**Hand-over after the visit to the supermarket group**

They want a robot that drives along the aisles by itself and photographs the shelves, so that gaps and wrong price labels are found without staff walking the shop. We expect to sell 200 a year.

What they need:

- **Pictures:** shelves from the floor to 2.1 m, taken from 0.7 m away while it rolls at 0.2 m/s. Price digits 5 mm high must be readable.
- **Running time:** 6 hours on a charge at an average of 155 W, once every day of the year. The battery should last at least two years, and must be changeable in the shop without disturbing the shelf cameras.
- **Charging:** it uses our existing dock. The round plug sits 202 mm above the floor and takes a 20 mm socket nose with two poles and a pilot contact. It gives 15 A, up to 28.8 V, for a 24 V battery.
- **Room:** it must turn round in gaps 620 mm wide between displays, and pass under 2.1 m doors. Their goods lifts and ramps limit it to 110 kg.
- **Moving:** at least 0.8 m/s between aisles, and a stop within 0.8 m. It must notice people and obstacles ahead. Anyone standing beside it or crouching behind it must be able to stop it by hand.
- **Floor:** indoors, dry, level, 5 to 35 °C. The floors are wavy, with smooth dips and rises of up to 5 mm under the robot.
- **Shoppers:** a push of 100 N at 1.5 m height should not tip it over.
- **Cost:** no more than €9,000 to build, and no more than €80,000 for all tooling.

The shops are open while it works, so it has to look finished, with no wires or sharp edges in reach.

# The design

## What the shelf and the gap fix

The pictures call for a tall mast, the 620 mm gap for a small base, and the 100 N push sets the two against each other. I leave 30 mm each side for steering error, so the base gets a radius of 279.5 mm. It turns about its own centre only if the drive axle lies there. An axle 150 mm further back would sweep a radius of 430 mm.

One camera at mid-height would need 2 × atan(1,050/700) = 113° and would see the end shelves very obliquely. I take three 20-megapixel cameras, at 578, 1,153 and 1,728 mm, with lenses of 65° in height. The lowest tilts 12° down and the highest 12° up. From 700 mm they see from the floor to 1,728 + 700 × tan 44.5° = 2,416 mm, and neighbouring views overlap by 133 mm. With 3,600 pixels in height, a pixel covers 0.25 mm in mid-view and about 0.35 mm at the far edge, so a 5 mm digit gets 14 pixels. At 0.2 m/s a 1 ms flash smears 0.2 mm, hence six lamp bars beside the lenses.

## Main choices

| Question | Chosen | Alternative | Why it loses |
|---|---|---|---|
| Battery | two 12 V, 60 Ah lead-carbon blocks, 37 kg | lithium iron phosphate, about 13 kg | the robot drops to 66 kg, and the forward tipping push from 85 to 62 N |
| More ballast | none | two more blocks | 127 kg, over the limit |
| Drive | hub motors, 1:1 | gearmotors inboard | only 40 mm lies between battery box and tyre |
| Wheel mounting | sprung arms, four castors | rigid wheels | a dip lifts a drive wheel clear |
| Large covers | thermoformed | injection moulded | ten large moulds would not fit the tooling budget |

## Grip on a wavy floor

The blocks fill a box 300 × 244 mm between the wheels, starting 81 mm above the floor. The wheels are 123 mm in diameter on a 375 mm track. Each arm pivots 108 mm ahead of the axle and swings 5.4° each way, which gives ±10 mm at the tyre. A 5 mm dip between two 5 mm rises asks for all of it; 4.5° would give 8.5 mm and leave the wheel hanging.

A spring of 3 mm wire with 12 coils has a rate of 6.4 N/mm. Pressed 20 mm, it gives 128 N, and with the wheel's own weight the tyre carries about 150 N. The castors share 883 − 300 = 583 N, or 146 N each against a rating of 392 N. On waves, with both drive wheels 10 mm down, two may carry (883 − 172)/2 = 356 N each, or 385 N at 96 kg, so their rating must be settled with the larger blocks.

The pivot is only 44 mm high, so 44/108 = 0.41 of the braking force is taken off the tyre's load. At a friction of 0.4 a tyre then holds 0.4 × 150/1.16 = 52 N. Braking 90 kg at 1 m/s² needs 45 N a wheel, or 2.8 N m. The motor gives 4.8 N m rated and 9 N m peak.

With the wheel 10 mm down the spring gives 64 N less, and the pivot is 54 mm above the tyre's contact, which takes off 54/108 = 0.5 of the braking force. The tyre then holds 0.4 × 86/1.20 = 29 N. From 1 m/s, the 96 kg that larger blocks bring would need 0.84 m to stop, so the controller keeps to 0.85 m/s.

The axle is fixed, and its 9 mm bore carries the motor's leads. A triple shock at full bump, 642 N, acts 29 mm from the arm: 18.6 N m over 225 mm³ is 83 MPa. Tripled by the notch at the flats it is 249 MPa, under the 650 MPa yield of quenched and tempered 42CrMo4. Two flats clamped in the arm take the motor's reaction.

## A mast that keeps three cameras in line

The shells take no part in holding the mast. An 80 × 80 mm aluminium profile, 1,400 mm long, stands on an adapter plate between two gussets. A 100 N push at 1.5 m puts 113 N m on its foot. The four M8 end screws, in rows 40 mm apart, would take 1.4 kN each even without the gussets.

The cameras and lamps sit on one extruded rail, so they can be aligned on the bench. Dowels set the height of the rail and of every rib. The smoked acrylic strip in front grows more than the aluminium behind it, so it floats on foam tape with 1 mm round its edge.

## Pieces, materials and processes

| Pieces | Material | Process | What it asks of the shape |
|---|---|---|---|
| Skirts, bands, shoulders | ABS V0, 3 mm | thermoformed, routed | tapering sides; the band just passes a crown 8 mm thick |
| Mast and head shells | PC-ABS V0, 3 mm | thermoformed, routed | 1.2° on the sides; a flat under the stop button |
| Collar; cover lugs | ABS V0; ABS | injection moulded | 0.6° draft, even walls |
| Bottom plate, box walls | S235, 4.76 and 3.04 mm | laser cut; three walls bent and welded on | tabs and slots place the walls |
| Deck, adapter, ribs | 6061-T6 | laser cut, drilled | flat parts |
| Spine, optics rail | 6063-T6 | extruded, sawn, drilled | constant section |
| Wheel arms, pivot blocks, camera mounts | 6061-T6 | milled | open pockets |
| Drum, hub cover, stator carrier | 6061-T6 | turned | round steps, drilled after |
| Axle | 42CrMo4 | turned, milled, ground | ground bearing seats |
| Tyre | TPU | moulded on the drum | crowned tread |

Bought: motors, encoders, bearings, castors, batteries, laser scanner, depth camera, shelf cameras, computers, contactors, safety relay, switches, fans and connectors.

## Stopping it, and feeding the mast

A stop button sits 995 mm high on the mast's rear face. Its head stands out 26 mm there, in sight and reach of both sides; on the left face, one would have to reach round the mast from the right. Another sits 275 mm high in a dish at the rear. Each opens two safety channels, and each channel drops one of two contactors in series. The motor boards then short the windings. There is no friction brake: the shop floors are level, the ramps are not.

The battery feeds a main board with a fuse for each branch. Motor leads rise through the bottom plate with a slack loop at each arm. Mast cables pass one grommet in the deck. Camera data runs inside the rail and lamp power behind its wings. Two fans move air from the floor up to slots in the head.

## Build order and battery change

Three walls are welded to the plate, then castors, electronics and drive modules go on, then the deck. The mast is built lying on the bench and stood on the deck; its ribs and shells follow. The rear skirt and band go on before the battery goes in.

The pack is wired in its tray and slides in from the front. A dowelled door, which carries the sensors, shuts the box. To change the pack, the front shoulder, band, skirt and door come off. The three covers carry no wires.

## Check against the brief

- **Shelf height:** met, floor to 2.4 m with 65° lenses.
- **5 mm digits:** to be tested, above all at the edges of the tilted views.
- **6 hours:** to be tested when new, missed when worn; 155 W × 6 h = 930 Wh of 1,440 Wh nominal. At this current I expect about 1,260 Wh, and some 1,000 Wh when worn. The robot may spend 80 % of that: 1,008 Wh when new, but 800 Wh, or 5.2 hours, when worn. So the blocks must grow to at least 60 × 930/800 = 70 Ah, which adds 6 kg or more and asks for a longer or taller box, for the arms stand close beside it. Its room has to be worked out, and the capacity of worn, cold blocks measured first, as 70 Ah leaves nothing in hand.
- **155 W average:** to be tested; the units' ratings add up to about 140 W before the drives.
- **Two years:** not shown; 1,200 cycles / 365 = 3.3 years, but lead ages about twice as fast 10 °C warmer, and these blocks lose the six hours first. The larger ones' cycles at 35 °C must be had from their maker.
- **Battery change with the shelf cameras undisturbed:** met, though four pieces come off first.
- **Dock:** met; socket at 202 mm, 20 mm nose, two poles and a pilot, rated 30 V and 20 A.
- **620 mm gap:** met, 559 mm swept, or 569 mm where the formed band stays 8 mm thick.
- **Door height:** met, 1,866 mm of 2,100 mm.
- **Mass:** met, estimated at 90 kg of 110 kg; the larger blocks make it at least 96 kg, to which brakes and feet add, so the changed robot must be weighed.
- **Speed:** met; limited to 0.85 m/s, for the stop in a dip.
- **Stop within 0.8 m:** under control 0.36 m from 0.85 m/s, and 0.57 m with both wheels 10 mm down, plus 0.085 m for each 0.1 s of reaction; met on the flat, not shown in a dip until that time is measured. With a stop button pressed or the power cut, to be tested: an estimated drag of 135 N per m/s gives 90 × 0.85/135 = 0.57 m on the flat, and about 0.7 m with both wheels 10 mm down, since the tyres then hold 57 N together and slide at first. At 96 kg, with the larger blocks, the wheels 10 mm down give 0.61 m under control and about 0.76 m with the power cut, which leaves 0.05 s to react; if that is too short, the speed limit must drop to 0.8 m/s.
- **Noticing people:** to be tested; the laser scans one plane, 288 mm up, so the depth camera's view of overhangs has to be worked out.
- **Stop by hand:** met from both sides and from behind; the mast's button is in the middle of its rear face, 85 mm from either side, and the low one serves anyone who crouches.
- **Floor waves:** not shown; a 5 mm dip between two 5 mm rises takes 5 + 5 = 10 mm, and the arms drop 10.2 mm. That leaves 0.2 mm for tolerances and tyre wear, so the droop buffers must be lower; by how much has to be worked out. At full bump the tyre still clears its well by 4 mm.
- **Push of 100 N:** missed. With the front castors trailing, 883 N × 144 mm / 1,500 mm = 85 N tips it forward, and the wheel springs lower that to about 69 N. Sideways, two castors can lift at 42 N. The castors already stand as far out as the skirt lets them swivel; this is the price of the narrow gap. Fixed feet outside them must move every tipping line out to 100 × 1,500/883 = 170 mm, plus the shift as it leans; their clearance over waves and ramp ends has to be worked out, and the push tested.
- **5 to 35 °C:** to be tested, above all the battery's capacity in the cold.
- **Wires and sharp edges:** the cables lie behind the covers, and the motor leads' loops behind a skirt that ends 35 mm above the floor; whether a hand reaches them under it has to be tried, and a guard added if so; edges to be tested by touch.
- **Cost:** not costed; build and tooling have to be worked out against €9,000 and €80,000. Formed covers, lead-carbon blocks, bought castors and arms shared by both sides serve it.

Two more limits: it will not hold on a ramp with the power off, and from rest the 50 mm castors cannot climb a square 5 mm edge. That needs about 220 N, against some 140 N of grip. The buyer must be asked for the lifts' sills and the ramps' slopes; such a sill needs larger castors. Against rolling away, each drive wheel needs a spring-applied brake, released by power; the hub is full, so its place has to be worked out, and the tyres' 104 N hold 96 kg only up to a slope of 104/942 = 11.0 %.

## Not yet safe among shoppers

Four changes asked for above are not in the model that follows: the larger blocks, the feet, the brakes and the lower droop buffers. All of them hold up its release, the larger blocks too, since the walls of their box are welded to the plate.

design.py (build123d, millimetres) builds the pieces and their assembly, and ends with product, the parts list, where each made piece names the folder of its shop programs. Its other words: bodies: what moves as one, the first standing still; joins: how the copies of a body hold; joints: a tree, each at 0 in the pose drawn; stops: copies that meet at the end of a range; rolls: how it runs on the floor; springs: their two ends; cables: drawn only; order: each copy with the way it comes from, and how far; show: about six seconds of the product at work; along: threaded on before the wire is fixed; yearly: how many are made in a year; spec: the ratings, loads, sizes and flows of such a product; drives: what moves each axis. Part 1 of 4:

FILE: design.py
import functools
import math

from build123d import *

# Shelf scanning robot: x forward, y left, z up, origin on the floor under the middle of the drive axle.

FRONT, REAR = 1, -1
LEFT, RIGHT = 1, -1
CLEAR = {3: 3.4, 4: 4.5, 5: 5.5, 6: 6.6, 8: 9}  # clearance holes, ISO 273 medium
PITCH = {3: 0.5, 4: 0.7, 5: 0.8, 6: 1, 8: 1.25, 10: 1.5}
INSERT_HOLE = {3: 4, 4: 5.08}  # mouths of the heat-set inserts' holes
CLINCH_HOLE = {3: 4.2, 4: 5.4, 5: 6.4, 6: 8.7}  # for self-clinching standoffs (M3) and nuts
SUNK_HEAD = 2.24  # head of an ISO 10642 screw, in diameters
LEAD_IN, EDGE_BREAK = 0.5, 0.3
THIN, SHEET, PLATE, QUARTER, THICK, SLAB = 1.52, 3.04, 4.76, 6.35, 7.94, 9.53  # stock thicknesses

# Covers
WALL, SEAM = 3, 0.5
CROWN = 8  # the base covers' heaviest sheet: a formed crown may stay so thick, and it grows outward
RUN_OUT = 15  # a formed shape runs on so far past its trimmed edge
DRAFT = 0.6  # of moulded pieces
ROUTED = 5  # inside corners of routed openings
BASE_R, BASE_HALF, BASE_SPLIT, BASE_CORNER = 279.5, 254, 20, 45
BASE_TAPER = 3  # draft of the flats
SKIRT_INSET = CROWN  # the band passes over the skirt's crown
SKIRT_LOW, SKIRT_ROUND, SKIRT_TUCK = 35, 26, 17
SKIRT_TOP = {FRONT: 252, REAR: 218}  # under the band
BAND_TOP, BAND_ROUND, BAND_TUCK = 353, 28, 19
BAND_LOW = 208  # lower edge at the seam
BAND_RAKE = {FRONT: 3.5, REAR: 6.5}  # the lower edge climbs toward the front
NOTCH_TOP, NOTCH_HALF, NOTCH_SLANT = 246, 116, 36
GROOVE_Z, GROOVE_FROM, GROOVE_DEEP, GROOVE_ROOT = 282, 59, 13, 22
SLOT_FROM, SLOT_H = 90, 30
FLANK, LIP_R, LIP_TURN = 55, 8, 35  # flank and lip of the groove and the dishes
STOP_DISH, ISOLATOR_DISH, DISH_FLAT, DISH_ROOT = (30, 21), (21, 10), 20, 14  # depth and flank of each
STOP_Z, STOP_HOLE, ISOLATOR_Z, ISOLATOR_HOLE, ISOLATOR_KEY = 275, 16.27, 128, 22.5, (3.2, 13)  # 16 and 22 mm panel holes and the keyway, IEC 60947-5-1
ISOLATOR_PORT, ISOLATOR_GAP = 36, 1  # the rear skirt comes off over the isolator, which stays on the chassis
WINDOW_Z, WINDOW_W, WINDOW_H = 150, 56, 38
WINDOW_DEEP, WINDOW_LAND, WINDOW_FLANKS = 5, 2, (50, 25)  # its recess: steep above and below, splayed at the sides
PANE_T, PANE_LAP = 2, 6
PANE_R = BASE_R - SKIRT_INSET - WINDOW_DEEP - WALL
DOCK_Z, DOCK_H, DOCK_HALF, DOCK_DEEP, DOCK_FLANK, DOCK_FLARE, DOCK_HOLE = 202, 28, 80, 5, 25, 25, 22
PANEL_X, PANEL_Z, PANEL_L, PANEL_H, PANEL_R = -116, 333, 128, 94, 4.5  # square corner and legs of the service panel
PANEL_SCREWS = [(8, -8), (98, -8), (8, -70)]  # from that corner
POWER_AT, POWER_HOLE = (36, -41), 16.2
PORTS_AT, PORTS_SIZE, PORT_SCREWS = (48, -17), (62, 20, 24), 54
PORT_MOUTHS = [(-11, 0, 16, 14), (11, 4.5, 13, 6), (11, -4.5, 15, 6)]  # RJ45, USB A, HDMI A
FRAME_T, FRAME_LAP, FRAME_TOP_LAP, FRAME_LEDGE, FRAME_BOSS = 6, 6, 2, 4, 6
LUG_W, LUG_L, LUG_H, LUG_SCREW, LUG_RELIEF, LUG_BOSS, LUG_ROOT = 24, 30, 36, 22, (12, 15), (10, 12), 1.5
SKIRT_LUGS, BAND_LUGS = (-50, -17, 17, 50), (-45, 45)  # degrees from the middle of each half
DRIVER_HOLE = 10  # over each skirt screw
FLAT_SCREW_X = 53
CLEAT, CLEAT_SCREWS, CLEAT_THREAD = (38, 20), [(-12, -13), (12, -13)], 11  # the block that it screws into
DECK_TOP, DECK_INSET = 359, 12.7
SHOULDER_TOP, SHOULDER_SPLIT, SHOULDER_KNEE = 495, 50, 370
KNEE_IN, KNEE_ROUND, BROW_ROUND = 0.03, 0.12, 5  # knee as shares of the slope, brow in mm
SHOULDER_FOOT = {FRONT: (266.5, 266.5, 239.4, 40, 3), REAR: (266.5, 266.5, 239.4, 50, 2)}  # reach, bow, half width, corner, taper
SHOULDER_BROW = {FRONT: (165, 420, 144, 82, 3), REAR: (122, 150, 144, 80, 13)}
THROAT_INSET, SHOULDER_SCREW = 6, (62, 98)  # opening under the collar, and the flush screws beside it
MAST_L, MAST_W, MAST_BOW, MAST_CORNER, MAST_SPLIT = 216, 170, 210, 14, 44
MAST_TAPER = 1.2  # draft of the sides
COLLAR_TOP, HEAD_LOW, CREST_Z = 578, 1470, 1866
COLLAR_GAP = 2  # takes a shoulder whose top is as thick as its sheet
GABLE = {FRONT: 38, REAR: 32}
CREST_R, CROWN_R, HEAD_EDGE = 30, 260, 12
CREST_DRAFT = 2
FINGER_H, FINGER_T, FINGER_PITCH, FINGER_PLAY, PAD_R, COLLAR_SCREW, COLLAR_FOOT = 10, 3.6, 70, 0.4, 16, (76, 67), 11
VENT_Z, VENT_PITCH, VENTS, VENT_L, VENT_W = 1640, 14, 5, 80, 6.35
MAST_STOP, STOP_SEAT = (1 - MAST_L / 2, 0, 995), 12  # in a shallow flat of the rear face, just under a rib; the flat's radius
SHELL_SCREW_X, SHELL_FLOAT = 58, 5.5  # a long shell is fixed at its middle rib and grows in wider holes at the others
HOOK_T, HOOK_H, HOOK_REACH, HOOK_DROP, HOOK_HOLE, HOOK_BEARING = 6, 30, 13, 7, 9, 14
STRIP_W, STRIP_LOW, STRIP_PEAK, STRIP_T, STRIP_Y, STRIP_R = 140, 540, 1826, 3, -82.4, 4.5
STRIP_GAP, STRIP_PLAY = 1, 0.8  # round the strip and its ports; 20 K move its ends 0.6 on the frame
TAPE, TAPE_AT = (6, 1200, 1), (66, 1150)  # foam tape, which shears that far
BEZEL_T, BEZEL_LAP, BEZEL_STEP, BEZEL_SCREW_X, BEZEL_EARS = SHEET, 6, 584, 76, (166, 24)
CAMERA_Z, PORT_D, PORT_PLAY = (578, 1153, 1728), 34, 0.2
RIB_Z = (630, 1025, 1420, 1520, 1715)

# Chassis
PLATE_Z, PLATE_INSET = 70, 16
FLOOR, DECK_LOW = PLATE_Z + PLATE, DECK_TOP - SLAB
BOX_X, BOX_Y = 150, 122  # half the battery box, inside
FLANGE, BEND_R = 32, 3.2
TAB_L, TAB_H, TAB_PLAY = 30, 4, 0.2
SIDE_TAB, END_TAB = 100, 60
SIDE_NUT, END_NUT, NUT_OUT = 100, 50, 18  # M6 nuts in the flanges
DOOR_LOW, DOOR_EAR, DOOR_SCREW_Z = 112, (130, 256), (142, 244)  # the front wall unscrews, and the battery tray slides out
DOOR_PIN, DOOR_PIN_Z, DOOR_PIN_HOLE = 5, 193, (5.2, 7)  # two dowels, in a hole and a slot, bring the sensors back to their place
WELL_X, WELL_Y, WELL_BOSS = 68, (157, 219), (28, 227)
ARM_WINDOW, ARM_WINDOW_Y = (-42, 48), 128
CABLE_BAY, CABLE_BAY_Y, LEAD_ARCH = (ARM_WINDOW[0], 14), 90, (28, 7)  # the motor's leads rise with the wheel, into the plate and under the side wall
CASTOR_AT, CASTOR_TURN = (167, 131), 38  # as far out as the skirt lets them swivel
MOTOR_GROMMET, MOTOR_GROMMET_D, MOTOR_SLIT = (-110, 145), 16, 5
BASE_FAN, DECK_FAN = (-200, 0), (0, -85)
STAND_HALF, STAND_HEAD, STAND_KNEE, STAND_ARCH, STAND_FOOT, STAND_SCREW = 56, 24, 30, 12, (14, 30), 17  # the isolator's bracket, with a foot each side of the base fan
DECK_GROMMET, DECK_GROMMET_D = (-205, 0), 30
WALL_GROMMET, WALL_GROMMET_D = (-50, 326), 20
GRID, GRID_MARGIN = 50, 16  # M5 holes in the deck
BATTERY, BATTERY_X, POST_AT, POST_H = (138, 229, 210), 74, (40, 88), 6  # such cases vary by 2
RUNNER, RUNNER_AT = (330, 20, 5), (20, 75)
DRAWER_Z = FLOOR + RUNNER[2]
BATTERY_Z = DRAWER_Z + THIN
DRAWER, DRAWER_TOP, DRAWER_CORNER = (145, 119), 106, 4  # half the battery tray, inside
DRAWER_BACK, DRAWER_TAB, DRAWER_LUG = 64, (85, 156), (95, 113)  # rear flange, tabs into the rear wall, front lugs
DRAWER_TONGUE, DRAWER_LIP, DRAWER_SCREW_X = (192, 90), 60, 170
BATTERY_PAD, PAD_Z = (80, 14, 5), 96
TIE_Y, TIE_LOW, TIE_L, CLAMP_BAR = 50, 76, 235, (50, 150)
FUSE, FUSE_AT = (50, 26, 24), (0, POST_AT[1])  # on the clamp, in the link between the batteries
PACK_PLUG, PACK_PLUG_AT, PACK_PLUG_OUT, PACK_PLUG_SCREWS, PACK_POLES = (35, 48, 16), (55, -34), 33, 19, 16
HAT_X, HAT_W, HAT_FLANGE, HAT_Z = 205, 90, 27, (120, 256)
HAT_SCREWS = [(u, z) for u in (-62, 62) for z in (135, 241)]
SCANNER, SCANNER_Z, SCANNER_SCREWS = (60, 60, 86), 225.5, [(-25.5, 243), (25.5, 243)]  # scan plane 288 high
DEPTH_CAMERA, DOCK_SOCKET, SENSOR_SCREW = (66, 46, 50), (60, 30, 45), 21
TRAY_Z, TRAY_TOP, TRAY_INSET, TRAY_R, TRAY_WING, TRAY_GAP = 261, 305, 10, 2, (85, 228), 17
TRAY_SCREWS = [(-80, 290), (80, 290)]
STANDOFF, WALL_STANDOFF, BOARD_T, BOARD_R, BOARD_HOLE, BOARD_EDGE = 8, 12, 1.6, 3, 3.2, 5
MAIN_BOARD, MAIN_Z = (160, 120), 256
MOTOR_BOARD, MOTOR_BOARD_X, MOTOR_BOARD_Z = (80, 120), 72, 240
COMPUTER, COMPUTER_AT = (104, 96, 45), (62, 284)
RELAY, RELAY_AT = (90, 80, 25), (-70, 280)
CONTACTOR, CONTACTOR_AT = (44, 40, 48), (55, 168)
SPEAKER, SPEAKER_AT, SPEAKER_SLOT = (40, 40, 22), (-104, 198), (26, 5)
EAR, EAR_T = 12, 2.5  # fixing flanges of the bought boxes
MAIN_SOCKETS = {"battery": (-22.5, -50), "dock": (-52, -52), "contactors": (22, -42), "left drive": (69, -40), "right drive": (69, -24), "mast": (-40, 0), "lamps": (-29, 0), "computer": (12, 0),
                "left coil": (-68, 8), "right coil": (68, 8), "network": (-78, 28),
                "left bus": (-60, 53), "scanner": (-44, 53), "base fan": (-30, 53), "deck fan": (-10, 53), "button": (12, 53), "safety": (36, 53), "right bus": (59, 53)}
MOTOR_SOCKETS = {"power": (-28, -23), "phases": (0, -29), "bus": (-16, 53), "sensors": (10, 53)}

# Drive (sizes named _W run along the axle, outward from the middle of the tread)
WHEEL_D, TRACK, TREAD, TREAD_EDGE = 123, 375, 44, 3
AXLE_Z = WHEEL_D / 2
PIVOT, SWING = (108, 44), 5.4  # low, under the plate: only 0.41 of the traction lifts or loads the wheel
ARM_Y, ARM_T, ARM_BOSS, ARM_TOP, ARM_R = 145, 27.8, 12, 84, 8
ARM_HUMP, ARM_BROW, ARM_BELLY, ARM_TAIL, ARM_PAD = 32, 28, 41, (-21, 109), 11
BUMP_X, DROOP_X, BUFFER_H = 62, -54, 10
BLOCK, BLOCK_Y, BLOCK_HOLES, BLOCK_BORE, BLOCK_CHAMFER = (44, 36, 38), 178, (15, 10), 20, 10
CLAMP_PLATE, CLAMP_SCREW, CLAMP_GAP = (52, 20), 17, 0.5
SPRING_X, SPRING_OD, SPRING_WIRE, SPRING_COILS, SPRING_FREE, SPRING_FITTED = 0, 24, 3, 12, 90, 70  # 128 N, enough for grip: the castors keep two thirds of the weight
SEAT_D, SEAT_T, SEAT_PEG, SEAT_STEM = 25, 3, (17.4, 8), (8, 3)
BRACKET_Z = ARM_TOP + 2 * SEAT_T + SPRING_FITTED
BRACKET, BRACKET_SCREWS = (44, 35, 43), (12, 30)
AXLE_END_W, AXLE_SHOULDER_W = -58, ARM_Y + ARM_T / 2 - TRACK / 2
AXLE_END, AXLE_FLATS, AXLE_BORE, AXLE_COLLAR, AXLE_SEAT = 14.5, 12.5, 9, 20, 17
CABLE_SLOT, CABLE_SLOT_W = 6.35, (-13, 0)
BEARING_BORE, BEARING_OD, BEARING_B, INNER_RING = 15, 32, 9, 20.4  # 6002-2RS
BEARING_SEAT, AXLE_FIT, END_FLOAT = BEARING_OD - 0.02, BEARING_BORE - 0.01, 0.2  # N7 for the ring that turns, g6 for the one that stands
INNER_BEARING_W, OUTER_BEARING_W = -24, 24
CARRIER_W, CARRIER_LIP = (2, 18), 60
LEAD_WINDOW, LEAD_WAY, LEAD_GROOVE = (13, 26), 9, 3  # the motor's leads pass the carrier between two radii, and lie in its outer face
GUARD_SCREWS_AT, GUARD_THREAD = (24, 36), 6
KEY_B, KEY_L, KEY_DEEP, KEY_HUB = 5, 12, 3, 2.3  # DIN 6885 A
KEYWAY_W = 9
CLIP_GROOVE, CLIP_SLOT = 16.2, 1.1  # DIN 471
STATOR_OD, STATOR_BORE, STACK, END_TURNS, WINDING_BORE, SLOTS = 89, 56, 28, 3, 62, 24
ROTOR_OD, ROTOR_BORE, POLES = 100, 90, 20
DRUM_OD, DRUM_W, DRUM_ROOM, DRUM_WEB_W, DRUM_BOSS, DRUM_BOSS_W = 112, (-23, 28), 92, 23, 44, 36.5
RING_CLEAR, RING_CLEAR_DEEP = 26, 1.5  # the shoulders touch the outer rings only
COVER_OD, COVER_T, COVER_SPIGOT, COVER_BOSS, COVER_PCD, COVER_SCREWS = 116, 4, 2, 40, 106, 6
GLUE_PLAY = 0.04
ENCODER_OD, READER_SCREW = 50, (-19, 12)

# Inside the mast
ADAPTER_X, ADAPTER_Y = 85, (-37, 137)
ADAPTER_SCREWS = [(x, y) for x in (-75, 75) for y in (-25, 25, 125)] + [(-25, 125), (25, 125)]
SPINE, SPINE_Y, SPINE_L, SPINE_R = 80, 32, 1400, 4
SPINE_Z = DECK_TOP + THICK
SLOT_AT, SLOT_OPEN, SLOT_LIP, SLOT_ROOM, SLOT_DEEP = 20, 8.2, 4.5, 20, 12.2  # 8 mm T-slot, 40 series
SPINE_CORE, SPINE_PORT, PORT_AT, SPINE_WALL = 6.8, 5.7, 34.5, 3.5
GUSSET_H, GUSSET_TOE, GUSSET_ROWS, GUSSET_FOOT = 103, 22, (25, 80), 60
FOOT_RIB_Z = SHOULDER_TOP - WALL - SLAB / 2
RIB_PLAY, RIB_BAR, RIB_NOTCH, RIB_RAIL, RIB_WINDOW, RIB_EAR = 0.5, 14, 15, 58, (72, 19, 36, 34), 16
RIB_LEVELS = (FOOT_RIB_Z, *RIB_Z)
PIN, PIN_L, PIN_IN_RIB, PIN_HOLE, PIN_HOLE_DEEP = 4, 12, 7, 4.1, 4.5  # dowels in jig-drilled holes of the spine set the height of ribs and rail
RAIL_LOW, RAIL_WEB, RAIL_LEG, RAIL_IN, RAIL_OUT, RAIL_DEEP, WING = 535, 4.5, 3, 28, 56, 52, 12
RAIL_Y, RAIL_SCREW_Z = SPINE_Y - SPINE / 2, (680, 1090, 1640)
LIGHT_BOARD, LIGHT_Z, LIGHT_X, LIGHT_SCREWS, LIGHT_FEED, PAD_T = (240, 20), (700, 1153, 1620), 43, (-95, 0, 112), (136, 8), 0.5
LIGHT_WINDOW, LIGHT_SOCKET = (32, 220), -113
CAMERA_TILT = (-12, 0, 12)  # the lowest looks down, the highest up
MOUNT, MOUNT_EAR, MOUNT_SEAT, MOUNT_SCREW, MOUNT_PIN = (44, 72), 6, 11, 30, 14
CAMERA, CAMERA_FLANGE, CAMERA_SCREWS, CAMERA_L = (29, 29, 25), 3, 36, 47
GLASS_D, GLASS_T, GLASS_SUNK, BAFFLE_L, BAFFLE_BORE, BAFFLE_FLANGE = 28, 1.5, 1, 11, 25, 38
IMAGE_COMPUTER, IMAGE_AT = (138, 84, 45), (150, 0)
CONVERTER, CONVERTER_AT = (88, 50, 25), (-25, 175)
HUB, HUB_AT = (88, 40, 22), (25, -175)
TRIGGER_BOARD, TRIGGER_X, TRIGGER_ROW = (90, 70), -128, 26
TRIGGER_SOCKETS = {"power": (27, TRIGGER_ROW), "link": (-27, TRIGGER_ROW), **{f"camera {k + 1}": (12 * k - 12, TRIGGER_ROW) for k in range(3)}, **{f"lamp {k + 1}": (12 * k - 30, -TRIGGER_ROW) for k in range(6)}}

# Bought units
CASTOR_D, CASTOR_W, CASTOR_PLATE, CASTOR_T, CASTOR_HOLES, CASTOR_TRAIL, CASTOR_HUB, CASTOR_AXLE, CASTOR_RACE, CASTOR_HEAD = 50, 20, 60, 2, 48, 23, 25, 6, 40, 8
FAN, FAN_T, FAN_HOLES, FAN_BORE, FAN_HUB, FAN_FLANGE, FAN_BLADES = 80, 25, 71.5, 76.4, 35, 4, 7
NUT_L, NUT_W, NUT_B, NUT_END = 22, 13.5, 6.4, 8
PIVOT_D, PIVOT_L, PIVOT_THREAD, BUSH_OD, BUSH_L, BUSH_FLANGE = 12, 50, 16, 14, 12, 20  # ISO 7379
STOP_DEEP, STOP_RISE, STOP_TRAVEL, ISOLATOR_DEEP, ISOLATOR_STUD, BUTTON_DEEP = 28, 27, 4, 32, 8, 33
TIE_FOOT, BUNDLE = 19, (15, 7)
TIE_REACH = {"flat": 7.5, "spine": 19, "harness": 55}  # from the foot to the middle of the bundle
RAIL_TIE_Z, SPINE_TIE_Z, LAMP_LANE, CAMERA_LANE, SPINE_LANE = (720, 860, 990, 1240, 1380), (760, 900, 1220, 1620), -36.5, -41.5, 29
MOTOR_TIE_X, MOTOR_LANE_Z, HARNESS_TIE_X, HARNESS_LANE_Z = (-40, -80), 212, 18, (232, 297)


def sin(degrees):
    return math.sin(math.radians(degrees))


def cos(degrees):
    return math.cos(math.radians(degrees))


def tan(degrees):
    return math.tan(math.radians(degrees))


def turned(point, about, degrees):
    """A point of the plane, turned anticlockwise about another."""
    u, v = point[0] - about[0], point[1] - about[1]
    return (about[0] + u * cos(degrees) - v * sin(degrees), about[1] + u * sin(degrees) + v * cos(degrees))


def square(u, v, at=(0, 0)):
    """The four corners of a hole pattern u by v."""
    return [(at[0] + i * u / 2, at[1] + j * v / 2) for i in (-1, 1) for j in (-1, 1)]


def facing(point, normal, x=None):
    """The place at a point whose z looks along the normal."""
    return Plane(point, x_dir=x, z_dir=normal).location


def half_outline(form, split, way, inset=0, start=-RUN_OUT):
    """One half of a cover's plan: two tapering sides, their corners and the bow between them."""
    reach, bow, half, corner, taper = form
    out, along = Vector(sin(taper), cos(taper)), Vector(cos(taper), -sin(taper))
    hub = Vector(reach - way * split - bow, 0)
    side = half * cos(taper) - hub.dot(out)
    centre = hub + out * (side - corner) + along * math.sqrt((bow - corner) ** 2 - (side - corner) ** 2)
    spoke = (centre - hub).normalized()
    points = [Vector(start, half - inset / cos(taper) - start * tan(taper))] + [centre + v * (corner - inset) for v in (out, (out + spoke).normalized(), spoke)]
    left, right = ([Vector(split + way * p.X, hand * p.Y) for p in points] for hand in (way, -way))
    return Wire([Edge.make_line(*right[:2]), Edge.make_three_point_arc(*right[1:]), Edge.make_three_point_arc(right[3], (way * (reach - inset), 0), left[3]),
                 Edge.make_three_point_arc(*left[:0:-1]), Edge.make_line(*left[1::-1])])


def shut(outline):
    return Face(Wire([*outline.edges(), Edge.make_line(outline @ 1, outline @ 0)]))


BASE_FORM = (BASE_R, BASE_R, BASE_HALF, BASE_CORNER, BASE_TAPER)
MAST_FORM = (MAST_L / 2, MAST_BOW, MAST_W / 2, MAST_CORNER, MAST_TAPER)


def base_half(way, inset):
    return shut(half_outline(BASE_FORM, BASE_SPLIT, way, inset))


def mast_half(way, inset):
    return shut(half_outline(MAST_FORM, MAST_SPLIT, way, inset))


def whole_plan(form, split, inset):
    return Face(Wire([edge for way in (FRONT, REAR) for edge in half_outline(form, split, way, inset, 0).edges()]))


def seam_plane(split, way):
    """Where a half shell ends; its normal points into the shell."""
    return Plane((split + way * SEAM / 2, 0, 0), x_dir=(0, 1, 0), z_dir=(way, 0, 0))


def mast_side(x, z, inset=0):
    """The place on the mast's left side, looking out."""
    way = FRONT if x > MAST_SPLIT else REAR
    y = MAST_W / 2 - abs(x - MAST_SPLIT) * tan(MAST_TAPER)
    return facing((x, y, z), (way * sin(MAST_TAPER), cos(MAST_TAPER), 0), (-cos(MAST_TAPER), way * sin(MAST_TAPER), 0)) * Pos(0, 0, -inset)


def skirt_flat(hand, z, inset=0):
    """The place of the screw on a flat of the front skirt, looking out; y is up."""
    y = BASE_HALF - SKIRT_INSET / cos(BASE_TAPER) - (FLAT_SCREW_X - BASE_SPLIT) * tan(BASE_TAPER)
    return facing((FLAT_SCREW_X, hand * y, z), (sin(BASE_TAPER), hand * cos(BASE_TAPER), 0), (-hand * cos(BASE_TAPER), sin(BASE_TAPER), 0)) * Pos(0, 0, -inset)


FLAT_SCREWS = [skirt_flat(hand, FLOOR + SLAB / 2) for hand in (LEFT, RIGHT)]
PANEL_PLANE = Plane((PANEL_X, (BASE_SPLIT - PANEL_X) * tan(BASE_TAPER) - BASE_HALF, PANEL_Z), x_dir=(cos(BASE_TAPER), -sin(BASE_TAPER), 0), z_dir=(-sin(BASE_TAPER), -cos(BASE_TAPER), 0))
WALL_PLANES = {"left": Plane((0, BOX_Y, 0), (-1, 0, 0), (0, 1, 0)), "right": Plane((0, -BOX_Y, 0), (1, 0, 0), (0, -1, 0)),
               "front": Plane((BOX_X, 0, 0), (0, 1, 0), (1, 0, 0)), "rear": Plane((-BOX_X, 0, 0), (0, -1, 0), (-1, 0, 0))}
SIDES = {LEFT: "left", RIGHT: "right"}
ABOVE, BELOW = (Align.CENTER, Align.CENTER, Align.MIN), (Align.CENTER, Align.CENTER, Align.MAX)
FLIP = Rot(180, 0, 0)


def on_wall(name, u, z, out=0):
    """A place on the outside of a chassis wall; u runs to the right as one faces it."""
    return WALL_PLANES[name].location * Pos(u, z, SHEET + out)


def board_holes(size, at=(0, 0)):
    return square(size[0] - 2 * BOARD_EDGE, size[1] - 2 * BOARD_EDGE, at)


def ear_holes(size, rows, at=(0, 0)):
    """The fixing holes of a bought box, in the flanges at its two ends."""
    return [(at[0] + i * (size[0] + EAR) / 2, at[1] + v) for i in (-1, 1) for v in rows]


def plate_rims(part, axis=Axis.Z):
    """The edges round both faces of a plate."""
    faces = part.faces().sort_by(axis)
    return faces[0].outer_wire().edges() + faces[-1].outer_wire().edges()


def half_section(*points):
    """A lathe section through (diameter, z) points."""
    return Face(Wire.make_polygon([(d / 2, 0, z) for d, z in points]))


# ---------------------------------------------------------------- covers of the base


def hollow_section(deep, flat, root, flank, wall):
    """Half the section of a groove or dish; x is the depth."""
    with BuildSketch() as section:
        with BuildLine():
            if flat:
                Line((deep + wall, 0), (deep + wall, flat))
            floor = JernArc((deep + wall, flat), (0, 1), root + wall, FLANK)
            side = PolarLine(floor @ 1, flank, direction=floor % 1) if flank else floor
            lip = JernArc(side @ 1, side % 1, LIP_R - wall, -LIP_TURN)
            out = PolarLine(lip @ 1, RUN_OUT, direction=lip % 1)
            Polyline(out @ 1, (-RUN_OUT, (out @ 1).Y), (-RUN_OUT, 0), (deep + wall, 0))
        make_face()
    return section.face()


def dish(radius, z, size, wall):
    """The round recess that guards a switch at the rear."""
    with BuildPart() as recess:
        revolve(hollow_section(size[0], DISH_FLAT, DISH_ROOT, size[1], wall), Axis.X)
    return Pos(-radius, 0, z) * recess.part


STOP_AT, ISOLATOR_AT = (STOP_DISH[0] - BASE_R, 0, STOP_Z), (ISOLATOR_DISH[0] + SKIRT_INSET - BASE_R, 0, ISOLATOR_Z)


def laser_groove(wall):
    path = Pos(0, 0, GROOVE_Z) * half_outline(BASE_FORM, BASE_SPLIT, FRONT, 0, GROOVE_FROM - BASE_SPLIT)
    ends = [Plane(path @ t, x_dir=Vector(0, 0, 1).cross(path % t), z_dir=path % t) for t in (0, 1)]
    half = hollow_section(GROOVE_DEEP, 0, GROOVE_ROOT, 0, wall)
    with BuildSketch() as section:
        add(half)
        mirror(about=Plane.XZ)
    return [Solid.sweep(ends[0] * section.face(), path)] + [end * Solid.revolve(half, 360, Axis.X) for end in ends]


def skirt_recess(z, high, half, deep, flanks, flare, wall):
    """A shallow recess in the front skirt; its sides may flare upward."""
    floor, ease = BASE_R - SKIRT_INSET - deep - wall, wall * tan(flanks[0] / 2)
    rise = RUN_OUT / tan(flanks[0])
    with BuildPart() as recess:
        with BuildSketch(Plane.XZ):
            with Locations((floor, z)):
                Polygon((0, -high / 2 - ease), (RUN_OUT, -high / 2 - ease - rise), (RUN_OUT, high / 2 + ease + rise), (0, high / 2 + ease), align=None)
        revolve(axis=Axis.Z)
        for hand in (LEFT, RIGHT):
            bearing = math.degrees(math.asin(half / (floor + wall)))
            out, across = Vector(cos(bearing), hand * sin(bearing), 0), Vector(-sin(bearing), hand * cos(bearing), 0)
            normal = out * cos(flanks[1]) - (across * cos(flare) - Vector(0, 0, sin(flare))) * sin(flanks[1])
            split(bisect_by=Plane(out * (floor + wall) + Vector(0, 0, z) - normal * wall, z_dir=normal))
    return recess.part


def skirt_recesses(wall):
    """Round the charging socket, and round the depth window."""
    return [skirt_recess(DOCK_Z, DOCK_H, DOCK_HALF, DOCK_DEEP, (DOCK_FLANK, DOCK_FLANK), DOCK_FLARE, wall),
            skirt_recess(WINDOW_Z, WINDOW_H + 2 * WINDOW_LAND, WINDOW_W / 2 + PANE_LAP, WINDOW_DEEP, WINDOW_FLANKS, 0, wall)]


def rim_edges(part, way, end):
    """The edges round the top (-1) or bottom (0) of a half cover, without the one across its open side."""
    edges = part.edges().group_by(Axis.Z)[end].sort_by(Axis.X)
    return edges[1:] if way == FRONT else edges[:-1]


@functools.cache
def band_form(way, wall):
    """The band's outside (no wall) or inside, before it is trimmed."""
    low, crown = BAND_LOW - 4 * RUN_OUT, BAND_TOP - BAND_TUCK + BAND_ROUND - wall
    with BuildPart() as form:
        extrude(Pos(0, 0, low) * base_half(way, wall), crown - low, dir=(0, 0, 1))
        fillet(rim_edges(form, way, -1), BAND_ROUND - wall)
        for recess in laser_groove(wall) if way == FRONT else [dish(BASE_R, STOP_Z, STOP_DISH, wall)]:
            add(recess, mode=Mode.SUBTRACT)
    return form.part


@functools.cache
def skirt_form(way, wall):
    low, top = SKIRT_LOW + SKIRT_TUCK - SKIRT_ROUND + wall, SKIRT_TOP[way] + RUN_OUT
    with BuildPart() as form:
        extrude(Pos(0, 0, low) * base_half(way, SKIRT_INSET + wall), top - low, dir=(0, 0, 1))
        fillet(rim_edges(form, way, 0), SKIRT_ROUND - wall)
        for recess in skirt_recesses(wall) if way == FRONT else [dish(BASE_R - SKIRT_INSET, ISOLATOR_Z, ISOLATOR_DISH, wall)]:
            add(recess, mode=Mode.SUBTRACT)
    return form.part


def trimmed(outside, inside, seam, low, top):
    """A formed shell, cut to its seam and between two planes."""
    with BuildPart() as shell:
        add(outside)
        add(inside, mode=Mode.SUBTRACT)
        split(bisect_by=seam)
        split(bisect_by=low)
        if top:
            split(bisect_by=top, keep=Keep.BOTTOM)
    return shell.part


def band_shell(way):
    rake = Plane((BASE_SPLIT, 0, BAND_LOW), z_dir=(-sin(BAND_RAKE[way]), 0, cos(BAND_RAKE[way])))
    return trimmed(band_form(way, 0), band_form(way, WALL), seam_plane(BASE_SPLIT, way), rake, Plane.XY.offset(BAND_TOP))


def skirt_shell(way):
    return trimmed(skirt_form(way, 0), skirt_form(way, WALL), seam_plane(BASE_SPLIT, way), Plane.XY.offset(SKIRT_LOW), Plane.XY.offset(SKIRT_TOP[way]))


def notch_outline():
    drop = NOTCH_TOP - BAND_LOW
    foot = NOTCH_HALF + drop * tan(NOTCH_SLANT)
    with BuildSketch() as notch:
        Polygon((-foot, BAND_LOW), (foot, BAND_LOW), (NOTCH_HALF, NOTCH_TOP), (-NOTCH_HALF, NOTCH_TOP), align=None)
        fillet(notch.vertices().group_by(Axis.Y)[-1], ROUTED)
    return notch.face()


def panel_outline(grow):
    """The service panel's triangle, from its square corner."""
    with BuildSketch() as panel:
        Polygon((0, 0), (0, -PANEL_H), (PANEL_L, 0), align=None)
        fillet(panel.vertices(), PANEL_R)
        if grow:
            offset(amount=grow)
    return panel.face()


def make_front_band():
    with BuildPart() as band:
        add(band_shell(FRONT))
        extrude(Plane.YZ * notch_outline(), BASE_R + 1, dir=(1, 0, 0), mode=Mode.SUBTRACT)
        with BuildSketch(Plane.XZ):  # the scanner looks out here
            with Locations((SLOT_FROM + BASE_R / 2, GROOVE_Z)):
                SlotOverall(BASE_R, SLOT_H)
        extrude(amount=BASE_R, both=True, mode=Mode.SUBTRACT)
    return band.part


def make_rear_band():
    with BuildPart() as band:
        add(band_shell(REAR))
        extrude(PANEL_PLANE * panel_outline(SEAM), 2 * WALL, both=True, mode=Mode.SUBTRACT)
        with Locations(facing(STOP_AT, (-1, 0, 0))):
            Hole(STOP_HOLE / 2, 2 * WALL)
    return band.part


def make_front_skirt():
    with BuildPart() as skirt:
        add(skirt_shell(FRONT))
        with BuildSketch(Plane.YZ):
            with Locations((0, WINDOW_Z)):
                RectangleRounded(WINDOW_W, WINDOW_H, ROUTED)
            with Locations((0, DOCK_Z)):
                Circle(DOCK_HOLE / 2)
        extrude(amount=BASE_R, mode=Mode.SUBTRACT)
        with Locations(*FLAT_SCREWS):
            CounterSinkHole(CLEAR[4] / 2, 4 * SUNK_HEAD / 2, 2 * WALL, 90)
    return skirt.part


def make_rear_skirt():
    with BuildPart() as skirt:
        add(skirt_shell(REAR))
        with Locations(facing(ISOLATOR_AT, (-1, 0, 0))):
            Hole(ISOLATOR_PORT / 2, 2 * WALL)
    return skirt.part


def make_depth_window():
    """Infrared-clear pane, curved to the skirt's inside; x runs out from the centre of its curve."""
    turn = math.degrees((WINDOW_W + 2 * PANE_LAP) / PANE_R)
    with BuildPart() as pane:
        with BuildSketch(Plane.XZ.rotated((0, 0, -turn / 2))):
            with Locations((PANE_R - PANE_T / 2, 0)):
                Rectangle(PANE_T, WINDOW_H + PANE_LAP)
        revolve(axis=Axis.Z, revolution_arc=turn)
    return pane.part


def make_service_panel():
    with BuildPart() as panel:
        with BuildSketch():
            add(panel_outline(0))
            with Locations(POWER_AT):
                Circle(POWER_HOLE / 2, mode=Mode.SUBTRACT)
            for u, v, w, h in PORT_MOUTHS:
                with Locations((PORTS_AT[0] + u, PORTS_AT[1] + v)):
                    Rectangle(w + SEAM, h + SEAM, mode=Mode.SUBTRACT)
        extrude(amount=SHEET)
        with Locations(Pos(0, 0, SHEET)):
            with Locations(*PANEL_SCREWS, *[(PORTS_AT[0] + u * PORT_SCREWS / 2, PORTS_AT[1]) for u in (-1, 1)]):
                CounterSinkHole(CLEAR[3] / 2, 3 * SUNK_HEAD / 2, counter_sink_angle=90)
    return panel.part


def make_panel_frame():
    """Bonded behind the band's opening; it carries the panel's inserts."""
    with BuildPart() as frame:
        with BuildSketch():
            add(panel_outline(FRAME_LAP))
            split(bisect_by=Plane.XZ.offset(-FRAME_TOP_LAP))  # the band curls in above
            add(panel_outline(-FRAME_LEDGE), mode=Mode.SUBTRACT)
            with Locations(*PANEL_SCREWS):
                Circle(FRAME_BOSS)
            for (u, v), tip in zip(PANEL_SCREWS, [(0, 0), (PANEL_L - 2 * FRAME_BOSS, -FRAME_LEDGE), (FRAME_LEDGE, 2 * FRAME_BOSS - PANEL_H)]):
                SlotCenterPoint(((u + tip[0]) / 2, (v + tip[1]) / 2), (u, v), 1.5 * FRAME_BOSS)
            with Locations(*PANEL_SCREWS):
                Circle(INSERT_HOLE[3] / 2, mode=Mode.SUBTRACT)  # M3 heat-set inserts
        extrude(amount=FRAME_T)
    return frame.part


def make_cover_lug():
    """Bonded inside a cover at x = 0; its seat, z = 0, is screwed to the bottom plate or the deck."""
    r, (foot, heel) = BASE_R - SKIRT_INSET - WALL, LUG_RELIEF
    lean, toe = (LUG_H - heel) * tan(DRAFT), LUG_BOSS[0] / 2 - LUG_SCREW
    knees = [(-WALL, heel + 1), (-foot - 1.5, WALL)]
    with BuildPart() as web:  # with the screw's boss
        with BuildSketch() as plan:
            with Locations((-LUG_SCREW, 0)):
                Circle(LUG_BOSS[0] / 2)
                Rectangle(LUG_SCREW, WALL, align=(Align.MIN, Align.CENTER))
            fillet(plan.vertices().sort_by_distance((toe, 0))[:2], LUG_ROOT)
        extrude(amount=LUG_H, taper=DRAFT)
        with BuildSketch(Plane.XZ):
            Polygon((-LUG_L, 1), (-foot, 1), (-1, heel), (-1, LUG_H - WALL), (toe, LUG_BOSS[1]), (-LUG_L, LUG_BOSS[1]), align=None)
        extrude(amount=LUG_W / 2, both=True, mode=Mode.INTERSECT)
    with BuildPart() as lug:
        with BuildSketch(Plane.XZ) as side:
            Polygon((-LUG_L, 0), (-foot, 0), (0, heel), (0, LUG_H), (2 * lean - WALL, LUG_H), *knees, (-LUG_L, WALL), align=None)
            fillet([side.vertices().sort_by_distance(p)[0] for p in knees], WALL)
        extrude(amount=LUG_W / 2, both=True)
        add(web.part)
        fillet(lug.edges(Select.NEW), LUG_ROOT)
        with BuildSketch():  # the back follows the cover
            with Locations((heel * tan(DRAFT) - r, 0)):
                Circle(r)
            Rectangle(3 * LUG_L, LUG_W, mode=Mode.INTERSECT)
        extrude(amount=LUG_H, taper=DRAFT, mode=Mode.INTERSECT)
        with BuildSketch():  # a band's lug takes an M4 heat-set insert; a skirt's screw passes through
            with Locations((-LUG_SCREW, 0)):
                Circle(INSERT_HOLE[4] / 2)
        extrude(amount=LUG_BOSS[1], taper=DRAFT, mode=Mode.SUBTRACT)
    return lug.part


def make_skirt_cleat():
    """It lies on the bottom plate, with its face, y = 0, behind the free end of the front skirt."""
    with BuildPart() as cleat:
        with BuildSketch():
            RectangleRounded(*CLEAT, WALL, align=(Align.CENTER, Align.MAX))
            with Locations(*CLEAT_SCREWS):
                Circle(CLEAR[4] / 2, mode=Mode.SUBTRACT)
        extrude(amount=SLAB)
        with Locations(facing((0, 0, SLAB / 2), (0, 1, 0))):
            Hole(4 / 2, CLEAT_THREAD)
    return cleat.part


# ---------------------------------------------------------------- shoulder and mast covers


def shoulder_section(way, share, z, inset):
    form = [a + (b - a) * share for a, b in zip(SHOULDER_FOOT[way], SHOULDER_BROW[way])]
    return Pos(0, 0, z) * shut(half_outline(form, SHOULDER_SPLIT, way, inset))


@functools.cache
def shoulder_form(way, wall):
    """An upright foot, a rounded knee, a straight slope and a rounded brow."""
    run = SHOULDER_FOOT[FRONT][0] - SHOULDER_BROW[FRONT][0]
    foot, knee, brow = Vector(0, DECK_TOP - 2 * WALL), Vector(KNEE_IN * run, SHOULDER_KNEE), Vector(run, SHOULDER_TOP)
    slope = (brow - knee).normalized()
    bends = [Edge.make_bezier(foot, knee, knee + (brow - knee) * KNEE_ROUND), Edge.make_bezier(brow - slope * BROW_ROUND, brow, brow + Vector(BROW_ROUND, 0))]
    rows = [[shoulder_section(way, min((b @ t).X / run, 1), (b @ t).Y - wall * (b % t).X, max((b @ t).X - run, 0) + wall * (b % t).Y) for t in (0, 0.25, 0.5, 0.75, 1)] for b in bends]
    with BuildPart() as form:
        for sections in (rows[0], [rows[0][-1], rows[1][0]], rows[1]):
            loft(sections, clean=False)
    return form.part


def throat_outline():
    return whole_plan(MAST_FORM, MAST_SPLIT, THROAT_INSET)


SHOULDER_SCREWS = {way: [(way * SHOULDER_SCREW[0], hand * SHOULDER_SCREW[1]) for hand in SIDES] for way in (FRONT, REAR)}


def shoulder(way):
    """It slides in under the collar, onto the foot ribs."""
    with BuildPart() as shell:
        add(trimmed(shoulder_form(way, 0), shoulder_form(way, WALL), seam_plane(SHOULDER_SPLIT, way), Plane.XY.offset(DECK_TOP + SEAM), None))
        extrude(Pos(0, 0, SHOULDER_TOP) * throat_outline(), 2 * WALL, both=True, mode=Mode.SUBTRACT)
        with Locations(*[(x, y, SHOULDER_TOP) for x, y in SHOULDER_SCREWS[way]]):
            CounterSinkHole(CLEAR[4] / 2, 4 * SUNK_HEAD / 2, 2 * WALL, 90)
    return shell.part


def make_front_shoulder():
    return shoulder(FRONT)


def make_rear_shoulder():
    return shoulder(REAR)


def strip_outline(grow):
    """The optical strip seen from the right: x and z."""
    half = STRIP_W / 2
    eaves = [(way * half, STRIP_PEAK - abs(way * half - MAST_SPLIT) * tan(GABLE[way])) for way in (FRONT, REAR)]
    with BuildSketch() as strip:
        Polygon((-half, STRIP_LOW), (half, STRIP_LOW), eaves[0], (MAST_SPLIT, STRIP_PEAK), eaves[1], align=None)
        fillet(strip.vertices(), STRIP_R)
        if grow:
            offset(amount=grow)
    return strip.face()


def strip_opening():
    return Solid.extrude(Plane.XZ * strip_outline(STRIP_GAP), (0, -MAST_W, 0))


COLLAR_LOW, COLLAR_RIM = SHOULDER_TOP + COLLAR_GAP, COLLAR_TOP - SEAM
COLLAR_SCREWS = square(2 * COLLAR_SCREW[0], 2 * COLLAR_SCREW[1])


def collar_form(low, top, inset, lean=DRAFT):
    """The mast's section between two heights, with draft about the collar's rim."""
    with BuildPart() as form:
        loft([Pos(0, 0, z) * whole_plan(MAST_FORM, MAST_SPLIT, inset + (COLLAR_RIM - z) * tan(lean)) for z in (low, top)], ruled=True)
    return form.part


def collar_notch():
    """For the strip; seen from the right: x and z."""
    with BuildSketch() as notch:
        with Locations((0, STRIP_LOW - STRIP_GAP)):
            Trapezoid(STRIP_W + 2 * STRIP_GAP, COLLAR_RIM + FINGER_H - STRIP_LOW, 90 + DRAFT, align=(Align.CENTER, Align.MIN))
        fillet(notch.vertices().group_by(Axis.Y)[0], STRIP_R + STRIP_GAP)
    return notch.face()


def make_mast_collar():
    top = COLLAR_RIM + FINGER_H
    with BuildPart() as fingers:  # they centre the mast shells
        with BuildSketch(Plane.XY.offset(COLLAR_LOW)):
            with GridLocations(0, FINGER_PITCH, 1, 2):
                Rectangle(2 * MAST_L, FINGER_T)
        extrude(amount=top - COLLAR_LOW, taper=DRAFT)
        add(collar_form(COLLAR_LOW, COLLAR_RIM, 1) + collar_form(COLLAR_RIM, top, WALL + FINGER_PLAY, -5), mode=Mode.INTERSECT)
        add(collar_form(COLLAR_LOW, top, 3 * WALL), mode=Mode.SUBTRACT)
    with BuildPart() as pads:
        with BuildSketch(Plane.XY.offset(COLLAR_LOW)):
            with Locations(*square(2 * COLLAR_SCREW[0] + PAD_R, 2 * COLLAR_SCREW[1] + PAD_R)):
                Circle(PAD_R + 2)
            add(whole_plan(MAST_FORM, MAST_SPLIT, 2), mode=Mode.INTERSECT)
        extrude(amount=WALL, dir=(0, 0, 1))
        with Locations(*[(x, y, COLLAR_LOW) for x, y in COLLAR_SCREWS]):  # feet, which stand on the foot ribs
            Cone(COLLAR_FOOT / 2 - 0.1, COLLAR_FOOT / 2, WALL + COLLAR_GAP, align=BELOW)
            Hole(CLEAR[4] / 2)
    with BuildPart() as collar:
        add(collar_form(COLLAR_LOW, COLLAR_RIM, 0))
        add(collar_form(COLLAR_LOW, COLLAR_RIM, WALL), mode=Mode.SUBTRACT)
        add([fingers.part, pads.part])
        extrude(Plane.XZ * collar_notch(), MAST_W, dir=(0, -1, 0), mode=Mode.SUBTRACT)
    return collar.part


@functools.cache
def mast_form(way, wall):
    with BuildPart() as form:
        extrude(Pos(0, 0, COLLAR_TOP - RUN_OUT) * mast_half(way, wall), HEAD_LOW - COLLAR_TOP + 2 * RUN_OUT, dir=(0, 0, 1))
        if way == REAR:  # the bow is flattened under the stop button
            foot = STOP_SEAT + wall * tan(22.5)
            with Locations(facing(MAST_STOP, (-1, 0, 0)) * Pos(0, 0, -wall)):
                Cone(foot, foot + RUN_OUT, RUN_OUT, align=ABOVE, mode=Mode.SUBTRACT)
    return form.part


@functools.cache
def head_form(way, wall):
    """The mast's section under a gable, which is crowned from side to side."""
    low, sky = HEAD_LOW - RUN_OUT, CROWN_R + 3 * RUN_OUT
    fall = Vector(way * cos(CREST_DRAFT), -sin(CREST_DRAFT))
    crest = Vector(MAST_SPLIT - way * wall * sin(CREST_DRAFT), CROWN_R - wall * cos(CREST_DRAFT))
    with BuildPart() as form:
        extrude(Pos(0, 0, low) * mast_half(way, wall), CREST_Z + RUN_OUT / 3 - low, dir=(0, 0, 1))
        with BuildSketch(Plane((0, 0, CREST_Z - CROWN_R), x_dir=(1, 0, 0), z_dir=(0, -1, 1))):
            with BuildLine():
                ridge = Line(crest - fall * 2 * RUN_OUT, crest)
                turn = JernArc(crest, fall, CREST_R - wall, -way * (GABLE[way] - CREST_DRAFT))
                roof = PolarLine(turn @ 1, (MAST_L / 2 - way * MAST_SPLIT) / cos(GABLE[way]), direction=turn % 1)
                Polyline(roof @ 1, ((roof @ 1).X, sky), ((ridge @ 0).X, sky), ridge @ 0)
            make_face()
        revolve(axis=Axis((0, 0, CREST_Z - CROWN_R), (1, 0, 0)), revolution_arc=90, mode=Mode.SUBTRACT)
        roofs = form.faces().filter_by(lambda f: f.normal_at().Z > 0.3)
        brim = [e for e in form.edges() if sum(e in f.edges() for f in roofs) == 1 and way * (e.center().X - MAST_SPLIT) > 1 - RUN_OUT]
        fillet(brim, HEAD_EDGE - wall)
    return form.part


def shell_holes(low, top):
    """Height and diameter of a shell's screw holes."""
    return [(z, SHELL_FLOAT if z in (RIB_Z[0], RIB_Z[2]) else CLEAR[4]) for z in RIB_Z if low < z < top]

def mast_shell(form, way, low, top):
    with BuildPart() as shell:
        add(trimmed(form(way, 0), form(way, WALL), seam_plane(MAST_SPLIT, way), Plane.XY.offset(low), Plane.XY.offset(top) if top else None))
        add(strip_opening(), mode=Mode.SUBTRACT)
        for z, d in shell_holes(low, top or CREST_Z):
            with Locations(mast_side(way * SHELL_SCREW_X, z)):
                Hole(d / 2, 2 * WALL)
    return shell.part


def make_front_mast_shell():
    return mast_shell(mast_form, FRONT, COLLAR_TOP, HEAD_LOW - SEAM)


def make_rear_mast_shell():
    with BuildPart() as shell:
        add(mast_shell(mast_form, REAR, COLLAR_TOP, HEAD_LOW - SEAM))
        with Locations(facing(MAST_STOP, (-1, 0, 0))):
            Hole(STOP_HOLE / 2, 2 * WALL)
    return shell.part


def make_front_head_shell():
    return mast_shell(head_form, FRONT, HEAD_LOW, None)


def make_rear_head_shell():
    with BuildPart() as shell:
        add(mast_shell(head_form, REAR, HEAD_LOW, None))
        with BuildSketch(Plane.YZ):  # the warm air leaves here
            with Locations(*[(0, VENT_Z + k * VENT_PITCH) for k in range(VENTS)]):
                SlotOverall(VENT_L, VENT_W)
        extrude(amount=-MAST_L, mode=Mode.SUBTRACT)
    return shell.part


def hook_place(way, z):
    """Where a hook is bonded inside a shell's bow, over the rib at that height: x inward, y up."""
    inward = Vector(-way * cos(HOOK_BEARING), sin(HOOK_BEARING), 0)
    return facing(Vector(way * (MAST_L / 2 - MAST_BOW), 0, z + SLAB / 2) - inward * (MAST_BOW - WALL - 0.03), inward.cross(Vector(0, 0, 1)), inward)


def make_shell_hook():
    """Its finger drops into a rib and holds the shell's right side, which has no screws."""
    near, far, tip = HOOK_REACH - HOOK_T / 2, HOOK_REACH + HOOK_T / 2, HOOK_T / 4
    with BuildPart() as hook:
        with BuildSketch() as outline:
            Polygon((0, SEAM), (near, SEAM), (near, 2 * tip - HOOK_DROP), (near + tip, -HOOK_DROP), (far - tip, -HOOK_DROP), (far, 2 * tip - HOOK_DROP), (far, HOOK_H / 3), (WALL, HOOK_H), (0, HOOK_H), align=None)
            fillet(outline.vertices().sort_by_distance((near, SEAM))[0], SEAM)
        extrude(amount=HOOK_T / 2, both=True)
    return hook.part


BEZEL_SCREWS = [(way * BEZEL_SCREW_X, z) for z in RIB_Z for way in (FRONT, REAR)]


def make_optical_strip():
    """Smoked acrylic that passes 45% of the lamps' light, and looks dark grey over the black bezel."""
    with BuildPart() as strip:
        with BuildSketch():
            add(strip_outline(0))
            with Locations(*[(0, z) for z in CAMERA_Z]):
                Circle(PORT_D / 2 + STRIP_PLAY, mode=Mode.SUBTRACT)
        extrude(amount=STRIP_T)
    return strip.part


def make_bezel():
    """Black backing of the strip: it keeps the lamps' light out of the lenses. Being aluminium, it grows with spine and rail."""
    with BuildPart() as bezel:
        with BuildSketch():
            add(strip_outline(BEZEL_LAP))
            Rectangle(MAST_L, 2 * BEZEL_STEP, mode=Mode.SUBTRACT)
            add(strip_outline(0))
            with Locations(*[(0, z) for z in RIB_Z]):  # the screws lie beside the strip, under the shells
                RectangleRounded(*BEZEL_EARS, ROUTED)
            with Locations(*[(0, z) for z in CAMERA_Z]):
                Circle(PORT_D / 2 + PORT_PLAY, mode=Mode.SUBTRACT)
            with Locations(*[(way * (LIGHT_X + 2), z) for z in LIGHT_Z for way in (FRONT, REAR)]):
                RectangleRounded(*LIGHT_WINDOW, ROUTED, mode=Mode.SUBTRACT)
        extrude(amount=BEZEL_T)
        with Locations(*[(x, z, BEZEL_T) for x, z in BEZEL_SCREWS]):
            CounterSinkHole(CLEAR[4] / 2, 4 * SUNK_HEAD / 2, counter_sink_angle=90)
    return bezel.part


BEZEL_FACE = STRIP_T + TAPE[2]  # behind the strip's face
BAFFLE_SEAT = BEZEL_FACE + BEZEL_T
BAFFLE_SECTION = [(GLASS_D + 0.2, 0), (PORT_D - 2 * LEAD_IN, 0), (PORT_D, -LEAD_IN), (PORT_D, -BAFFLE_SEAT), (BAFFLE_FLANGE, -BAFFLE_SEAT), (BAFFLE_FLANGE, -BAFFLE_L),
                  (BAFFLE_BORE - 3, -BAFFLE_L), (BAFFLE_BORE, -GLASS_SUNK - GLASS_T), (GLASS_D + 0.2, -GLASS_SUNK - GLASS_T)]


def make_lens_baffle():
    with BuildPart() as baffle:
        revolve(half_section(*BAFFLE_SECTION))
    return baffle.part


# ---------------------------------------------------------------- chassis


def round_base(degrees, radius):
    return (radius * cos(degrees), radius * sin(degrees))


LUG_ANGLES = {"skirt": [turn + a for turn in (0, 180) for a in SKIRT_LUGS], "band": [turn + a for turn in (0, 180) for a in BAND_LUGS]}
LUG_RADIUS = {"skirt": BASE_R - SKIRT_INSET - WALL, "band": BASE_R - WALL}
LUG_HOLES = {cover: [round_base(a, LUG_RADIUS[cover] - LUG_SCREW) for a in LUG_ANGLES[cover]] for cover in LUG_ANGLES}
CASTORS = square(2 * CASTOR_AT[0], 2 * CASTOR_AT[1])
CASTOR_TURNS = [math.copysign(CASTOR_TURN, x * y) for x, y in CASTORS]
CASTOR_SCREWS = [turned(p, at, turn) for at, turn in zip(CASTORS, CASTOR_TURNS) for p in square(CASTOR_HOLES, CASTOR_HOLES, at)]
BUFFERS = [place for hand in SIDES for place in (Pos(BUMP_X, hand * ARM_Y, PLATE_Z) * FLIP, Pos(DROOP_X, hand * ARM_Y, FLOOR))]
TIES = [(0, TIE_Y), (0, -TIE_Y)]
DRAWER_SCREWS = [(DRAWER_SCREW_X, hand * RUNNER_AT[1]) for hand in SIDES]
BLOCK_SCREWS, BLOCK_PINS = ([(i * BLOCK_HOLES[0], i * k * BLOCK_HOLES[1]) for i in (-1, 1)] for k in (1, -1))
PLATE_SCREWS, PLATE_PINS = ([(PIVOT[0] - u, hand * BLOCK_Y + v) for hand in SIDES for u, v in holes] for holes in (BLOCK_SCREWS, BLOCK_PINS))
SPEAKER_HOLES = ear_holes(SPEAKER, (0,), SPEAKER_AT)
STAND_X, FOOT_MIDDLE = ISOLATOR_AT[0] + WALL + ISOLATOR_GAP, STAND_HALF - STAND_FOOT[0] / 2
STAND_HOLES = [(STAND_X + STAND_SCREW, hand * FOOT_MIDDLE) for hand in SIDES]
CLEATS = [skirt_flat(hand, FLOOR, WALL) * facing((0, 0, 0), (0, 1, 0), (-1, 0, 0)) for hand in SIDES]
CLEAT_HOLES = [place * Pos(u, v, SLAB) for place in CLEATS for u, v in CLEAT_SCREWS]
PLATE_TAPS = {4: [tuple(place.position)[:2] for place in BUFFERS + CLEAT_HOLES] + square(FAN_HOLES, FAN_HOLES, BASE_FAN) + LUG_HOLES["skirt"] + SPEAKER_HOLES + STAND_HOLES, 6: DRAWER_SCREWS}


def make_bottom_plate():
    with BuildPart() as plate:
        with BuildSketch():
            add(whole_plan(BASE_FORM, BASE_SPLIT, PLATE_INSET))
            with BuildSketch(mode=Mode.SUBTRACT) as wells:  # wheel, hub boss, arm and cable
                for (x0, x1), (y0, y1) in [((-WELL_X, WELL_X), WELL_Y), ((-WELL_BOSS[0], WELL_BOSS[0]), (WELL_Y[0], WELL_BOSS[1])), (ARM_WINDOW, (ARM_WINDOW_Y, WELL_Y[1])), (CABLE_BAY, (CABLE_BAY_Y, WELL_Y[1]))]:
                    with Locations((x0, y0)):
                        Rectangle(x1 - x0, y1 - y0, align=(Align.MIN, Align.MIN))
                fillet(wells.vertices(), WALL)
                SlotArc(Edge.make_line(MOTOR_GROMMET, (-WELL_X + MOTOR_SLIT, WELL_Y[0] + 2 * MOTOR_SLIT)), MOTOR_SLIT)  # the motor's cables are laid in here, plugs and all
                mirror(about=Plane.XZ)
            with Locations(*square(2 * SIDE_TAB, 2 * BOX_Y + SHEET)):
                Rectangle(TAB_L + 2 * TAB_PLAY, SHEET + 2 * TAB_PLAY + 1, mode=Mode.SUBTRACT)
            with Locations(*square(2 * BOX_X + SHEET, 2 * END_TAB)[:2]):
                Rectangle(SHEET + 2 * TAB_PLAY + 1, TAB_L + 2 * TAB_PLAY, mode=Mode.SUBTRACT)
            with Locations(BASE_FAN):  # air slots, too narrow for a finger
                for k in range(-2, 3):
                    with Locations((0, 14 * k)):
                        SlotOverall(2 * math.sqrt((FAN_BORE / 2) ** 2 - (14 * k) ** 2) - 4, 8, mode=Mode.SUBTRACT)
            with Locations(SPEAKER_AT):
                with GridLocations(0, 2 * SPEAKER_SLOT[1], 1, 3):
                    SlotOverall(*SPEAKER_SLOT, mode=Mode.SUBTRACT)
            for d, points in [(MOTOR_GROMMET_D, [(MOTOR_GROMMET[0], hand * MOTOR_GROMMET[1]) for hand in SIDES]), *PLATE_TAPS.items()]:
                with Locations(*points):
                    Circle(d / 2, mode=Mode.SUBTRACT)
        extrude(amount=PLATE)
        under, top = plate.faces().filter_by(Plane.XY).sort_by(Axis.Z)
        chamfer(under.edges() + top.outer_wire().edges(), EDGE_BREAK)  # the underside lies open to the hand
        for d, points in ((CLEAR[6], PLATE_SCREWS), (5, PLATE_PINS)):
            with Locations(*points):
                Hole(d / 2)
        with Locations(*[(x, y, PLATE) for x, y in CASTOR_SCREWS]):  # flush, for the battery tray slides over them
            CounterSinkHole(CLEAR[6] / 2, 6 * SUNK_HEAD / 2, counter_sink_angle=90)
    return plate.part


def bent_strip(*points, t=SHEET, r=BEND_R):
    """The section of a bent sheet, along its middle line."""
    with BuildSketch() as section:
        with BuildLine():
            FilletPolyline(*points, radius=r + t / 2)
            offset(amount=t / 2, side=Side.LEFT, closed=True)
        make_face()
        with BuildLine():
            FilletPolyline(*points, radius=r + t / 2)
            offset(amount=t / 2, side=Side.RIGHT, closed=True)
        make_face()
    return section.face()


def bracket_holes(hand):
    return [(-hand * SPRING_X + i * BRACKET_SCREWS[0], BRACKET_Z + BRACKET_SCREWS[1]) for i in (-1, 1)]


def motor_board_at(hand):
    return (-hand * MOTOR_BOARD_X, MOTOR_BOARD_Z)


CONTACTORS = [(-hand * CONTACTOR_AT[0], CONTACTOR_AT[1]) for hand in SIDES]
COMPUTER_HOLES, RELAY_HOLES, CONTACTOR_HOLES = ear_holes(COMPUTER, (-36, 36), COMPUTER_AT), ear_holes(RELAY, (0,), RELAY_AT), [p for at in CONTACTORS for p in ear_holes(CONTACTOR, (0,), at)]
WALL_NUTS = {"left": {5: bracket_holes(LEFT), 4: COMPUTER_HOLES, 3: board_holes(MOTOR_BOARD, motor_board_at(LEFT))},
             "right": {5: bracket_holes(RIGHT), 4: RELAY_HOLES, 3: board_holes(MOTOR_BOARD, motor_board_at(RIGHT))},
             "front": {5: HAT_SCREWS, 4: TRAY_SCREWS}, "rear": {4: CONTACTOR_HOLES, 3: board_holes(MAIN_BOARD, (0, MAIN_Z))}}
